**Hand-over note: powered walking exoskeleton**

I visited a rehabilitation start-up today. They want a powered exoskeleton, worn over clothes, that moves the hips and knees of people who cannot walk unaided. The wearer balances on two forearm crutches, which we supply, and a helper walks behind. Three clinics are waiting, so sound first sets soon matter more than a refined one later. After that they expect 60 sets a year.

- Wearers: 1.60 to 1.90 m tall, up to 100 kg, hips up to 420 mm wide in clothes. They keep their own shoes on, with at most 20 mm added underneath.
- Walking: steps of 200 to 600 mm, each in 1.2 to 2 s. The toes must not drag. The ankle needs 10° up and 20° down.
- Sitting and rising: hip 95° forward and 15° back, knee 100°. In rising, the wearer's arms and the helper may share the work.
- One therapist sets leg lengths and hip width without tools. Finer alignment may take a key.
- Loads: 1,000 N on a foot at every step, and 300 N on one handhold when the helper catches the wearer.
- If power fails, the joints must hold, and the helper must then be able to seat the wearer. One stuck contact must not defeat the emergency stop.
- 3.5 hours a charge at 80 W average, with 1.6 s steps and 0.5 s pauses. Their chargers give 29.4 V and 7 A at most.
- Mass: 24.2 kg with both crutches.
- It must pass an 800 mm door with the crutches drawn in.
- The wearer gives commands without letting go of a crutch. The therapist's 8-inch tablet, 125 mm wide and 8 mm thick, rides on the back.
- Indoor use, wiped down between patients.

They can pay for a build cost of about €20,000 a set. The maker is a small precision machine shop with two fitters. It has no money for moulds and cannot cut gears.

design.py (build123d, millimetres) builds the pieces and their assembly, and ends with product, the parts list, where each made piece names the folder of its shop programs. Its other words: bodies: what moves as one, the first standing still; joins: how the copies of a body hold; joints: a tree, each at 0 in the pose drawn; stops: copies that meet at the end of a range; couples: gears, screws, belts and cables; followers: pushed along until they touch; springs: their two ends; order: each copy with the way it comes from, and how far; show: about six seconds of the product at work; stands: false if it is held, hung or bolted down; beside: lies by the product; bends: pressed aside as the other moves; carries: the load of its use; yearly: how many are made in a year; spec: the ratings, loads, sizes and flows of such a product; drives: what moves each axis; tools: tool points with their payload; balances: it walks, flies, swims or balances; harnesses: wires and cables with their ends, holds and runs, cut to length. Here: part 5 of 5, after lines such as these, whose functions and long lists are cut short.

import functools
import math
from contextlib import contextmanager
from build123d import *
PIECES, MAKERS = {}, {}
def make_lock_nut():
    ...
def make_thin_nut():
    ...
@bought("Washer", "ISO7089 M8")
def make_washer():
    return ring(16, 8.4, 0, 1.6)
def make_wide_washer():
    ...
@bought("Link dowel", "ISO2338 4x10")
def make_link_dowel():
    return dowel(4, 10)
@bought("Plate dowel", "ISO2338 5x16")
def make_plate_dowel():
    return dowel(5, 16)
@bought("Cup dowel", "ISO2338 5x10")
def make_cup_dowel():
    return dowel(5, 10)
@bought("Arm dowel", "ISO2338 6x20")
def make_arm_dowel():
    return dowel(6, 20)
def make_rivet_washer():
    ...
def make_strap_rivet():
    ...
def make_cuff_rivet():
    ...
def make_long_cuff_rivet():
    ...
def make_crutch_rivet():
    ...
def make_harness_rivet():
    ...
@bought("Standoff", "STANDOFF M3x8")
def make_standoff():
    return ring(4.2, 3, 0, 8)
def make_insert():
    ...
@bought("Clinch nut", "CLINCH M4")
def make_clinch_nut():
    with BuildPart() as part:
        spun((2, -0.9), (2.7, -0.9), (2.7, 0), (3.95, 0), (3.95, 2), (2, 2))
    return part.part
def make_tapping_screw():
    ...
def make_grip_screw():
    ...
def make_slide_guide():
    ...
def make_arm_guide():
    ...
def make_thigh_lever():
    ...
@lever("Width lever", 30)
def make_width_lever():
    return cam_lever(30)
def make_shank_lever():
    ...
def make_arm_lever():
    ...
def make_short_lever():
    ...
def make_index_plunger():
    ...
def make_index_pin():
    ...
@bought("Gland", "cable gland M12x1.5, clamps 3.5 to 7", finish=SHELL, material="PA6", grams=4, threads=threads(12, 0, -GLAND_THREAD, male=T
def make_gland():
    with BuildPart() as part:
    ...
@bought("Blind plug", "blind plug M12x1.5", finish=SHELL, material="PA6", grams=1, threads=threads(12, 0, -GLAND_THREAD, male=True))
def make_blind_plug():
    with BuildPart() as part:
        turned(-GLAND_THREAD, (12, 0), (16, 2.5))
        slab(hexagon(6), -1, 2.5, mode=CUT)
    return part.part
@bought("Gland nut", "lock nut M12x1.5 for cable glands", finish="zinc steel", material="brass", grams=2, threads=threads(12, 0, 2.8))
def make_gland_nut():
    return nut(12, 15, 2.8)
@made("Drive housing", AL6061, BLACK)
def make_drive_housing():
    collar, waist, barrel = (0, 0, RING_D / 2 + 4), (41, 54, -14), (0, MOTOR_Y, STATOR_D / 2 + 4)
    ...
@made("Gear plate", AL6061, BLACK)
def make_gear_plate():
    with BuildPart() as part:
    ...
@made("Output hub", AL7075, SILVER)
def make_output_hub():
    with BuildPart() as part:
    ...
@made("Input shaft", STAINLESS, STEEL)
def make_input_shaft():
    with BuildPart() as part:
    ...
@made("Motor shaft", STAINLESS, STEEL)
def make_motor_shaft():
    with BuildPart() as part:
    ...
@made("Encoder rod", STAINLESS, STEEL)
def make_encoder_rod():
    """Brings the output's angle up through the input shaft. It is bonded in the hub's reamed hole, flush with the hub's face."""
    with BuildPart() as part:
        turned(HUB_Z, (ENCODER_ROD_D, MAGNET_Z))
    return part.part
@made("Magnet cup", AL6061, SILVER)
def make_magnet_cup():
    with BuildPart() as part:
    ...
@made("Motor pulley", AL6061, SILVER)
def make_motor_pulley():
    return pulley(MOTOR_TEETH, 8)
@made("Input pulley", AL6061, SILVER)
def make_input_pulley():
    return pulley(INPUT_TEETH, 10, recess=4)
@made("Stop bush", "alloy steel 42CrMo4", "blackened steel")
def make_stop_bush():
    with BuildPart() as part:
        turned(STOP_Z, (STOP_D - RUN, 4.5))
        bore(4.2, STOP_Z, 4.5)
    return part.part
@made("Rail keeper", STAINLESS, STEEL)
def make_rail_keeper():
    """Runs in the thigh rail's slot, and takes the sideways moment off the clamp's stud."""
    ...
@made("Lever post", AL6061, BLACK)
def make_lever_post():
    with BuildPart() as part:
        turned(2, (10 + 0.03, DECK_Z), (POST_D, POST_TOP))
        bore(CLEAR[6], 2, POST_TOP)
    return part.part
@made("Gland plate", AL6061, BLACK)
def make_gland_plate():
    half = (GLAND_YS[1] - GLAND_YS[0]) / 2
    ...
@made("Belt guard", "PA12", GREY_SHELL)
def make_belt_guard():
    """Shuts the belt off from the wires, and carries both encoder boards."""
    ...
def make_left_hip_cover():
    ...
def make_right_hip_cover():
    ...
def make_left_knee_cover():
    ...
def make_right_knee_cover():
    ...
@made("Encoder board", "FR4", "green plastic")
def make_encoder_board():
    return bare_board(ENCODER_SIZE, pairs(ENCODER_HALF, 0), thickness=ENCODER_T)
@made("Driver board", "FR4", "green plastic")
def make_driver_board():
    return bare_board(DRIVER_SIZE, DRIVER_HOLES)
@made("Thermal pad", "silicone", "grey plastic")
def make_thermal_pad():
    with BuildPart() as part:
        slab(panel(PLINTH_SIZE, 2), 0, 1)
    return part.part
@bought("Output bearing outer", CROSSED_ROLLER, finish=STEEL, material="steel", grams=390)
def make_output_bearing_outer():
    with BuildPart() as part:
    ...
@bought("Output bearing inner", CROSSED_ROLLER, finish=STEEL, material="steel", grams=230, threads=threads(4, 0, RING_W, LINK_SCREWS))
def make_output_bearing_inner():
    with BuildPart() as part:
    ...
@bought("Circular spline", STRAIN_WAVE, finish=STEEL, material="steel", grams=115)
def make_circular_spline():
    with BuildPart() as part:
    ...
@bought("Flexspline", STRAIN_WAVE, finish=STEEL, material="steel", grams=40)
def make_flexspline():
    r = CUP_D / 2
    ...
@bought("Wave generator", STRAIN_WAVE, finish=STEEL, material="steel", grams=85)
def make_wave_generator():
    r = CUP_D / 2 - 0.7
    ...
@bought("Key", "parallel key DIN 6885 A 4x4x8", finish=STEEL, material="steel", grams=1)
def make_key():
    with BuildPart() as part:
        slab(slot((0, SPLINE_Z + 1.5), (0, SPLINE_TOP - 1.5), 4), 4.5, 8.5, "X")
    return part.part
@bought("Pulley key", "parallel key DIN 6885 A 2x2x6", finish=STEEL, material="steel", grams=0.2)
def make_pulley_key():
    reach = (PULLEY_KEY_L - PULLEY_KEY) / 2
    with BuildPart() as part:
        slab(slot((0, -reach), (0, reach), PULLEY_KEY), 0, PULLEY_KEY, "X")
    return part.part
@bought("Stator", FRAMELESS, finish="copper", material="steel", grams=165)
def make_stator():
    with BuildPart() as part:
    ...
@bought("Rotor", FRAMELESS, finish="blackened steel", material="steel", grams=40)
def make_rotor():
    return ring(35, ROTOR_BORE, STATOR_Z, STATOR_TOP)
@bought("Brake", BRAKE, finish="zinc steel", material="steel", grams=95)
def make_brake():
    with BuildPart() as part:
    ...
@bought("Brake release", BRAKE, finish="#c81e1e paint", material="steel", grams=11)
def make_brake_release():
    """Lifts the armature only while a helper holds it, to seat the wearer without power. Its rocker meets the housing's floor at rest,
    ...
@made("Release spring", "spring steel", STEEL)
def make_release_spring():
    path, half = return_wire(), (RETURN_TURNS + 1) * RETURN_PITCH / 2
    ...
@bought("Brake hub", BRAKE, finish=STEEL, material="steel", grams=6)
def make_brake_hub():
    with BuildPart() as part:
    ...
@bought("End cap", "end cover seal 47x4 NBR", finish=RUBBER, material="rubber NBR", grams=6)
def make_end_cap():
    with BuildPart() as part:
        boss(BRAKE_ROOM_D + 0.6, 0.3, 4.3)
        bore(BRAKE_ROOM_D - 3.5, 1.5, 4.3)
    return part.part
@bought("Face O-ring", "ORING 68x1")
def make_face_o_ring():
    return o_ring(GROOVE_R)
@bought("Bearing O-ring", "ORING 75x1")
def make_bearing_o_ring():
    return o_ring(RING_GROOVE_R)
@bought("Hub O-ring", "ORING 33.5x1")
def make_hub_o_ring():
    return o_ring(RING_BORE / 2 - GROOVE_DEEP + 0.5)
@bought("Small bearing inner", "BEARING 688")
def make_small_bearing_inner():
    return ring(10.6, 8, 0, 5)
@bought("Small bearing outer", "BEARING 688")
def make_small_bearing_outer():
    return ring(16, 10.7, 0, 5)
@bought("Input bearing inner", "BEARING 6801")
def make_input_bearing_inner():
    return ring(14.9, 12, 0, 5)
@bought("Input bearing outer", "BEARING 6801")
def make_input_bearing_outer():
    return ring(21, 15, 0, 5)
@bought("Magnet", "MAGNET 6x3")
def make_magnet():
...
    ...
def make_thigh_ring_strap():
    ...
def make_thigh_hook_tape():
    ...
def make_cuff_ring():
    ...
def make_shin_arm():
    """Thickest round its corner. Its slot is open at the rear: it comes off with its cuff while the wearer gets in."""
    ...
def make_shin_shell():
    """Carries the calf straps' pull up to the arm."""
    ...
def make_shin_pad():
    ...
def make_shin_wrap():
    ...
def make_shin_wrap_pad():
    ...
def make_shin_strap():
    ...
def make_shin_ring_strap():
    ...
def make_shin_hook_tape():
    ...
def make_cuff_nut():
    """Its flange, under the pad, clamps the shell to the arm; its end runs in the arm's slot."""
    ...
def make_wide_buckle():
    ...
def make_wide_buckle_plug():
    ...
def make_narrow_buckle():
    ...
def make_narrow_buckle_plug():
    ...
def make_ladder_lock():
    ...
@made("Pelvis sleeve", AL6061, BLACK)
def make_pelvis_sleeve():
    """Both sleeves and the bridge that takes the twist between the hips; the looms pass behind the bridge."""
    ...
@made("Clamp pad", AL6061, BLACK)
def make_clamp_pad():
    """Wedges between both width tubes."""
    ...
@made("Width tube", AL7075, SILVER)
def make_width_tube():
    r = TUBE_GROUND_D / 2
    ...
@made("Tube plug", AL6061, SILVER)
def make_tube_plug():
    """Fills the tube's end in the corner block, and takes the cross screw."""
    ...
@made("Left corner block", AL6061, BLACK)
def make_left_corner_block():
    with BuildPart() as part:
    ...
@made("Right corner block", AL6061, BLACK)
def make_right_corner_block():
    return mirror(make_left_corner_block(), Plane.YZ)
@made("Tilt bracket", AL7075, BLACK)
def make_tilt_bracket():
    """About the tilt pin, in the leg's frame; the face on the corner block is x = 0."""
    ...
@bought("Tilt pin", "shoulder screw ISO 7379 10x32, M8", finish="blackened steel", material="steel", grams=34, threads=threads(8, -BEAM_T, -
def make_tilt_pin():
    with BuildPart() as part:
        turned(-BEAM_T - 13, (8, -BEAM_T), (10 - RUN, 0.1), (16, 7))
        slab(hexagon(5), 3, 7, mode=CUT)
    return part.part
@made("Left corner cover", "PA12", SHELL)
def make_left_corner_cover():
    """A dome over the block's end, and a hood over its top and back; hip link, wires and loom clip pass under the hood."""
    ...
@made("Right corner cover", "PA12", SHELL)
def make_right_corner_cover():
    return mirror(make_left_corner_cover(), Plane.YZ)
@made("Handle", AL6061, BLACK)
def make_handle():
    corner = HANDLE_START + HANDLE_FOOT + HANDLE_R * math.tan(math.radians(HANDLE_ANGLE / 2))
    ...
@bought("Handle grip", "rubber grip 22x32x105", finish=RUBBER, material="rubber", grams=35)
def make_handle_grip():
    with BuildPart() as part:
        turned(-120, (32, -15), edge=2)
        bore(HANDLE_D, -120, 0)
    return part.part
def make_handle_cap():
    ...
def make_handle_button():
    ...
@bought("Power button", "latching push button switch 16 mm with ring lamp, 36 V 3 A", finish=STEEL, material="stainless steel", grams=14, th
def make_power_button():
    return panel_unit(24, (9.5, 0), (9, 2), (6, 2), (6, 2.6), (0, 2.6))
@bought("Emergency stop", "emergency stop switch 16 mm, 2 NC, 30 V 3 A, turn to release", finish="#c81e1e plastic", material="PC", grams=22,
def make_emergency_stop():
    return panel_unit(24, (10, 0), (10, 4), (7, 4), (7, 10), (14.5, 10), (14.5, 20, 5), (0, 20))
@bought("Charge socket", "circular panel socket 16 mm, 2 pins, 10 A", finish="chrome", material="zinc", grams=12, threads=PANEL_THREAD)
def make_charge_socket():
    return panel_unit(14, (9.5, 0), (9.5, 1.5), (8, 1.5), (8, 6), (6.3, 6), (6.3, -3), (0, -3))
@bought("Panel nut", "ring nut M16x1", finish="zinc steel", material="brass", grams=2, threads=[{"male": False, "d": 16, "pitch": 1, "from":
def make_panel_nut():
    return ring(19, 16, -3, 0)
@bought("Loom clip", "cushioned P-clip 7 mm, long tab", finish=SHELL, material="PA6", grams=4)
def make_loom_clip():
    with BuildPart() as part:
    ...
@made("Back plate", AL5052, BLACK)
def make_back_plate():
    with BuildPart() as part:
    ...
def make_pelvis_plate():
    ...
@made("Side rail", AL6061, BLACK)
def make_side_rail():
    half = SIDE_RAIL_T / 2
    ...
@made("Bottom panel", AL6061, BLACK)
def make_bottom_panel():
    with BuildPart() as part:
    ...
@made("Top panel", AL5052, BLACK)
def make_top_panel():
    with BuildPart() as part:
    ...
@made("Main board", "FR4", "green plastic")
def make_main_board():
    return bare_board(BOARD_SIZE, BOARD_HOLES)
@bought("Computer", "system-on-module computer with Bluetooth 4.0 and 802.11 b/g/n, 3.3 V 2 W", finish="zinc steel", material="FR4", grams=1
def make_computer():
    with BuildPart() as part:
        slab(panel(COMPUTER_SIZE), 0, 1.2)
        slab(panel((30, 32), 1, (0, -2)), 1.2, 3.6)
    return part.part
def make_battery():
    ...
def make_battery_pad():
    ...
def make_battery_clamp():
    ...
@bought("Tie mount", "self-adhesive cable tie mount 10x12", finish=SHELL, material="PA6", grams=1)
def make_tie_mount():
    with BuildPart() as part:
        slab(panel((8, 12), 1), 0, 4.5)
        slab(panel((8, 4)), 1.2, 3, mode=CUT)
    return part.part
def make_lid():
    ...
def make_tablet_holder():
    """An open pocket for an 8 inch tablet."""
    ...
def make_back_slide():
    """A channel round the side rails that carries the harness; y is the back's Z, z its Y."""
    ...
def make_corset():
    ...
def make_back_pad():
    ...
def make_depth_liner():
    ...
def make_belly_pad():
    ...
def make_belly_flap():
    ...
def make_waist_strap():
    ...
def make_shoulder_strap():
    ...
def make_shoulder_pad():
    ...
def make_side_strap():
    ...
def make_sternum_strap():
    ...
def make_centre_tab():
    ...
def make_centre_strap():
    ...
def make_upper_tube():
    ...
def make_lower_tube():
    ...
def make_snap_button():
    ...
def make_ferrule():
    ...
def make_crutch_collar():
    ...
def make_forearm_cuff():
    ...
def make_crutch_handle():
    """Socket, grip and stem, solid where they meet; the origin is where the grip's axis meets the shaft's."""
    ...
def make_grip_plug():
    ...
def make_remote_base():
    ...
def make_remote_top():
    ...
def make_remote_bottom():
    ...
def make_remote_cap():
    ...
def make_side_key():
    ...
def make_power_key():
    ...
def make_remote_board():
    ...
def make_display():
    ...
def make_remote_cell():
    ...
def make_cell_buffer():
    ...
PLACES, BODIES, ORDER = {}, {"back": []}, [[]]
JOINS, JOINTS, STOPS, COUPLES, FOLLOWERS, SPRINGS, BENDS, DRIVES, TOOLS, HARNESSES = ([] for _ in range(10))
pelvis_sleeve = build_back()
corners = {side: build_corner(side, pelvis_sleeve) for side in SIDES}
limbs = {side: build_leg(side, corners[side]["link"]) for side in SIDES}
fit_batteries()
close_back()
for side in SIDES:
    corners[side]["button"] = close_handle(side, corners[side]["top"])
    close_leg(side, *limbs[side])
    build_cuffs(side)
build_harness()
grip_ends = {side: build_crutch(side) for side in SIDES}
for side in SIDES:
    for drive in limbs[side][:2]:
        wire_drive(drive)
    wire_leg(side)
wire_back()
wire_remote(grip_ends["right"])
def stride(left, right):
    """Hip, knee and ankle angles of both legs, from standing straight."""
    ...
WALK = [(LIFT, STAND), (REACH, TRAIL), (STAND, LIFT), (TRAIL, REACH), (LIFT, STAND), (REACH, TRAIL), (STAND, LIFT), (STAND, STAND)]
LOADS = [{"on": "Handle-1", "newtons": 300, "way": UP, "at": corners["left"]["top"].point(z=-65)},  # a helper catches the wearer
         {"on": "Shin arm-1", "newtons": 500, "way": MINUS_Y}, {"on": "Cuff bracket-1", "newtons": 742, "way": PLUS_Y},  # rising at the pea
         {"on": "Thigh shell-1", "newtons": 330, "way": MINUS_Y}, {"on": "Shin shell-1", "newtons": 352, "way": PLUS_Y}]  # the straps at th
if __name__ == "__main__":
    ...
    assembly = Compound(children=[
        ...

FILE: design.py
        *[place * make_rear_spring() for place in PLACES["Rear spring"]],  # Rear spring
        *[place * make_spring_plug() for place in PLACES["Spring plug"]],  # Spring plug
        *[place * MAKERS["Set screw M8x60"]() for place in PLACES["Set screw M8x60"]],  # Set screw M8x60
        *[place * make_thin_nut() for place in PLACES["Thin nut"]],  # Thin nut
        *[place * make_front_spring() for place in PLACES["Front spring"]],  # Front spring
        *[place * make_left_sole_plate() for place in PLACES["Left sole plate"]],  # Left sole plate
        *[place * make_foot_bracket() for place in PLACES["Foot bracket"]],  # Foot bracket
        *[place * make_heel_cup() for place in PLACES["Heel cup"]],  # Heel cup
        *[place * MAKERS["Countersunk screw M4x8"]() for place in PLACES["Countersunk screw M4x8"]],  # Countersunk screw M4x8
        *[place * make_instep_strap() for place in PLACES["Instep strap"]],  # Instep strap
        *[place * make_foot_hook_tape() for place in PLACES["Foot hook tape"]],  # Foot hook tape
        *[place * make_toe_strap() for place in PLACES["Toe strap"]],  # Toe strap
        *[place * make_tread_liner() for place in PLACES["Tread liner"]],  # Tread liner
        *[place * make_tread() for place in PLACES["Tread"]],  # Tread
        *[place * MAKERS["Cap screw M6x55"]() for place in PLACES["Cap screw M6x55"]],  # Cap screw M6x55
        *[place * make_lock_nut() for place in PLACES["Lock nut"]],  # Lock nut
        *[place * MAKERS["Set screw M6x10"]() for place in PLACES["Set screw M6x10"]],  # Set screw M6x10
        *[place * make_shank_slider() for place in PLACES["Shank slider"]],  # Shank slider
        *[place * MAKERS["Button screw M5x20"]() for place in PLACES["Button screw M5x20"]],  # Button screw M5x20
        *[place * make_clamp_nut() for place in PLACES["Clamp nut"]],  # Clamp nut
        *[place * make_shank_lever() for place in PLACES["Shank lever"]],  # Shank lever
        *[place * make_right_knee_link() for place in PLACES["Right knee link"]],  # Right knee link
        *[place * make_right_sole_plate() for place in PLACES["Right sole plate"]],  # Right sole plate
        *[place * make_battery_pad() for place in PLACES["Battery pad"]],  # Battery pad
        *[place * make_battery() for place in PLACES["Battery"]],  # Battery
        *[place * make_battery_clamp() for place in PLACES["Battery clamp"]],  # Battery clamp
        *[place * MAKERS["Cap screw M4x55"]() for place in PLACES["Cap screw M4x55"]],  # Cap screw M4x55
        *[place * make_pelvis_plate() for place in PLACES["Pelvis plate"]],  # Pelvis plate
        *[place * make_lid() for place in PLACES["Lid"]],  # Lid
        *[place * make_insert() for place in PLACES["Insert"]],  # Insert
        *[place * make_tablet_holder() for place in PLACES["Tablet holder"]],  # Tablet holder
        *[place * MAKERS["Countersunk screw M3x8"]() for place in PLACES["Countersunk screw M3x8"]],  # Countersunk screw M3x8
        *[place * make_handle_cap() for place in PLACES["Handle cap"]],  # Handle cap
        *[place * make_handle_button() for place in PLACES["Handle button"]],  # Handle button
        *[place * make_left_hip_cover() for place in PLACES["Left hip cover"]],  # Left hip cover
        *[place * make_left_knee_cover() for place in PLACES["Left knee cover"]],  # Left knee cover
        *[place * make_thigh_lever() for place in PLACES["Thigh lever"]],  # Thigh lever
        *[place * make_cuff_bracket() for place in PLACES["Cuff bracket"]],  # Cuff bracket
        *[place * make_thigh_shell() for place in PLACES["Thigh shell"]],  # Thigh shell
        *[place * make_rivet_washer() for place in PLACES["Rivet washer"]],  # Rivet washer
        *[place * make_long_cuff_rivet() for place in PLACES["Long cuff rivet"]],  # Long cuff rivet
        *[place * make_cuff_rivet() for place in PLACES["Cuff rivet"]],  # Cuff rivet
        *[place * make_cuff_ring() for place in PLACES["Cuff ring"]],  # Cuff ring
        *[place * make_thigh_ring_strap() for place in PLACES["Thigh ring strap"]],  # Thigh ring strap
        *[place * make_thigh_strap() for place in PLACES["Thigh strap"]],  # Thigh strap
        *[place * make_thigh_hook_tape() for place in PLACES["Thigh hook tape"]],  # Thigh hook tape
        *[place * make_strap_rivet() for place in PLACES["Strap rivet"]],  # Strap rivet
        *[place * MAKERS["Button screw M5x18"]() for place in PLACES["Button screw M5x18"]],  # Button screw M5x18
        *[place * make_thigh_pad() for place in PLACES["Thigh pad"]],  # Thigh pad
        *[place * make_thigh_wrap() for place in PLACES["Thigh wrap"]],  # Thigh wrap
        *[place * make_thigh_wrap_pad() for place in PLACES["Thigh wrap pad"]],  # Thigh wrap pad
        *[place * make_shin_arm() for place in PLACES["Shin arm"]],  # Shin arm
        *[place * make_arm_guide() for place in PLACES["Arm guide"]],  # Arm guide
        *[place * make_arm_lever() for place in PLACES["Arm lever"]],  # Arm lever
        *[place * make_short_lever() for place in PLACES["Short lever"]],  # Short lever
        *[place * make_index_plunger() for place in PLACES["Index plunger"]],  # Index plunger
        *[place * make_index_pin() for place in PLACES["Index pin"]],  # Index pin
        *[place * make_shin_shell() for place in PLACES["Shin shell"]],  # Shin shell
        *[place * make_cuff_nut() for place in PLACES["Cuff nut"]],  # Cuff nut
        *[place * make_shin_ring_strap() for place in PLACES["Shin ring strap"]],  # Shin ring strap
        *[place * make_shin_strap() for place in PLACES["Shin strap"]],  # Shin strap
        *[place * make_shin_hook_tape() for place in PLACES["Shin hook tape"]],  # Shin hook tape
        *[place * make_wide_washer() for place in PLACES["Wide washer"]],  # Wide washer
        *[place * make_shin_pad() for place in PLACES["Shin pad"]],  # Shin pad
        *[place * make_shin_wrap() for place in PLACES["Shin wrap"]],  # Shin wrap
        *[place * make_shin_wrap_pad() for place in PLACES["Shin wrap pad"]],  # Shin wrap pad
        *[place * make_right_hip_cover() for place in PLACES["Right hip cover"]],  # Right hip cover
        *[place * make_right_knee_cover() for place in PLACES["Right knee cover"]],  # Right knee cover
        *[place * make_back_slide() for place in PLACES["Back slide"]],  # Back slide
        *[place * make_corset() for place in PLACES["Corset"]],  # Corset
        *[place * make_back_pad() for place in PLACES["Back pad"]],  # Back pad
        *[place * make_harness_rivet() for place in PLACES["Harness rivet"]],  # Harness rivet
        *[place * make_depth_liner() for place in PLACES["Depth liner"]],  # Depth liner
        *[place * make_slide_guide() for place in PLACES["Slide guide"]],  # Slide guide
        *[place * make_belly_pad() for place in PLACES["Belly pad"]],  # Belly pad
        *[place * make_belly_flap() for place in PLACES["Belly flap"]],  # Belly flap
        *[place * make_wide_buckle() for place in PLACES["Wide buckle"]],  # Wide buckle
        *[place * make_wide_buckle_plug() for place in PLACES["Wide buckle plug"]],  # Wide buckle plug
        *[place * make_waist_strap() for place in PLACES["Waist strap"]],  # Waist strap
        *[place * make_shoulder_strap() for place in PLACES["Shoulder strap"]],  # Shoulder strap
        *[place * make_shoulder_pad() for place in PLACES["Shoulder pad"]],  # Shoulder pad
        *[place * make_side_strap() for place in PLACES["Side strap"]],  # Side strap
        *[place * make_narrow_buckle() for place in PLACES["Narrow buckle"]],  # Narrow buckle
        *[place * make_narrow_buckle_plug() for place in PLACES["Narrow buckle plug"]],  # Narrow buckle plug
        *[place * make_centre_tab() for place in PLACES["Centre tab"]],  # Centre tab
        *[place * make_ladder_lock() for place in PLACES["Ladder lock"]],  # Ladder lock
        *[place * make_sternum_strap() for place in PLACES["Sternum strap"]],  # Sternum strap
        *[place * make_centre_strap() for place in PLACES["Centre strap"]],  # Centre strap
        *[place * make_lower_tube() for place in PLACES["Lower tube"]],  # Lower tube
        *[place * make_ferrule() for place in PLACES["Ferrule"]],  # Ferrule
        *[place * make_snap_button() for place in PLACES["Snap button"]],  # Snap button
        *[place * make_upper_tube() for place in PLACES["Upper tube"]],  # Upper tube
        *[place * make_crutch_collar() for place in PLACES["Crutch collar"]],  # Crutch collar
        *[place * make_crutch_handle() for place in PLACES["Crutch handle"]],  # Crutch handle
        *[place * make_forearm_cuff() for place in PLACES["Forearm cuff"]],  # Forearm cuff
        *[place * make_crutch_rivet() for place in PLACES["Crutch rivet"]],  # Crutch rivet
        *[place * make_grip_plug() for place in PLACES["Grip plug"]],  # Grip plug
        *[place * make_grip_screw() for place in PLACES["Grip screw"]],  # Grip screw
        *[place * make_cell_buffer() for place in PLACES["Cell buffer"]],  # Cell buffer
        *[place * make_remote_cell() for place in PLACES["Remote cell"]],  # Remote cell
        *[place * make_remote_base() for place in PLACES["Remote base"]],  # Remote base
        *[place * make_remote_bottom() for place in PLACES["Remote bottom"]],  # Remote bottom
        *[place * make_remote_board() for place in PLACES["Remote board"]],  # Remote board
        *[place * make_tapping_screw() for place in PLACES["Tapping screw"]],  # Tapping screw
        *[place * make_side_key() for place in PLACES["Side key"]],  # Side key
        *[place * make_remote_top() for place in PLACES["Remote top"]],  # Remote top
        *[place * make_display() for place in PLACES["Display"]],  # Display
        *[place * make_remote_cap() for place in PLACES["Remote cap"]],  # Remote cap
        *[place * make_power_key() for place in PLACES["Power key"]],  # Power key
        *[place * MAKERS["Countersunk screw M3x30"]() for place in PLACES["Countersunk screw M3x30"]],  # Countersunk screw M3x30
    ])

product = {
    "name": "Lower-limb rehabilitation exoskeleton",
    "yearly": 60,
    "pieces": {name: PIECES[name] for name in PLACES},
    "bodies": BODIES,
    "joins": JOINS,
    "joints": JOINTS,
    "stops": STOPS,
    "couples": COUPLES,
    "followers": FOLLOWERS,
    "springs": SPRINGS,
    "bends": BENDS,
    "drives": DRIVES,
    "tools": TOOLS,
    "harnesses": HARNESSES,
    "order": ORDER[0],
    "balances": True,  # it walks, but its wearer keeps the balance on the crutches
    "stands": False,  # it is worn, and a helper holds it by its handles
    "beside": [f"{piece}-{k}" for k in (1, 2) for piece in ("Ferrule", "Lower tube")],  # the crutches are in the wearer's hands
    "carries": [{"on": ["Left sole plate-1", "Right sole plate-1"], "newtons": 1000}],
    "show": [{"move": stride(*pose), "seconds": 0.9} for pose in WALK],
    "spec": {"grams": 23000 + 2 * 615, "volts": 25.55, "watts": 80, "run_hours": 3.5, "loads": LOADS},  # the robot and two crutches
}
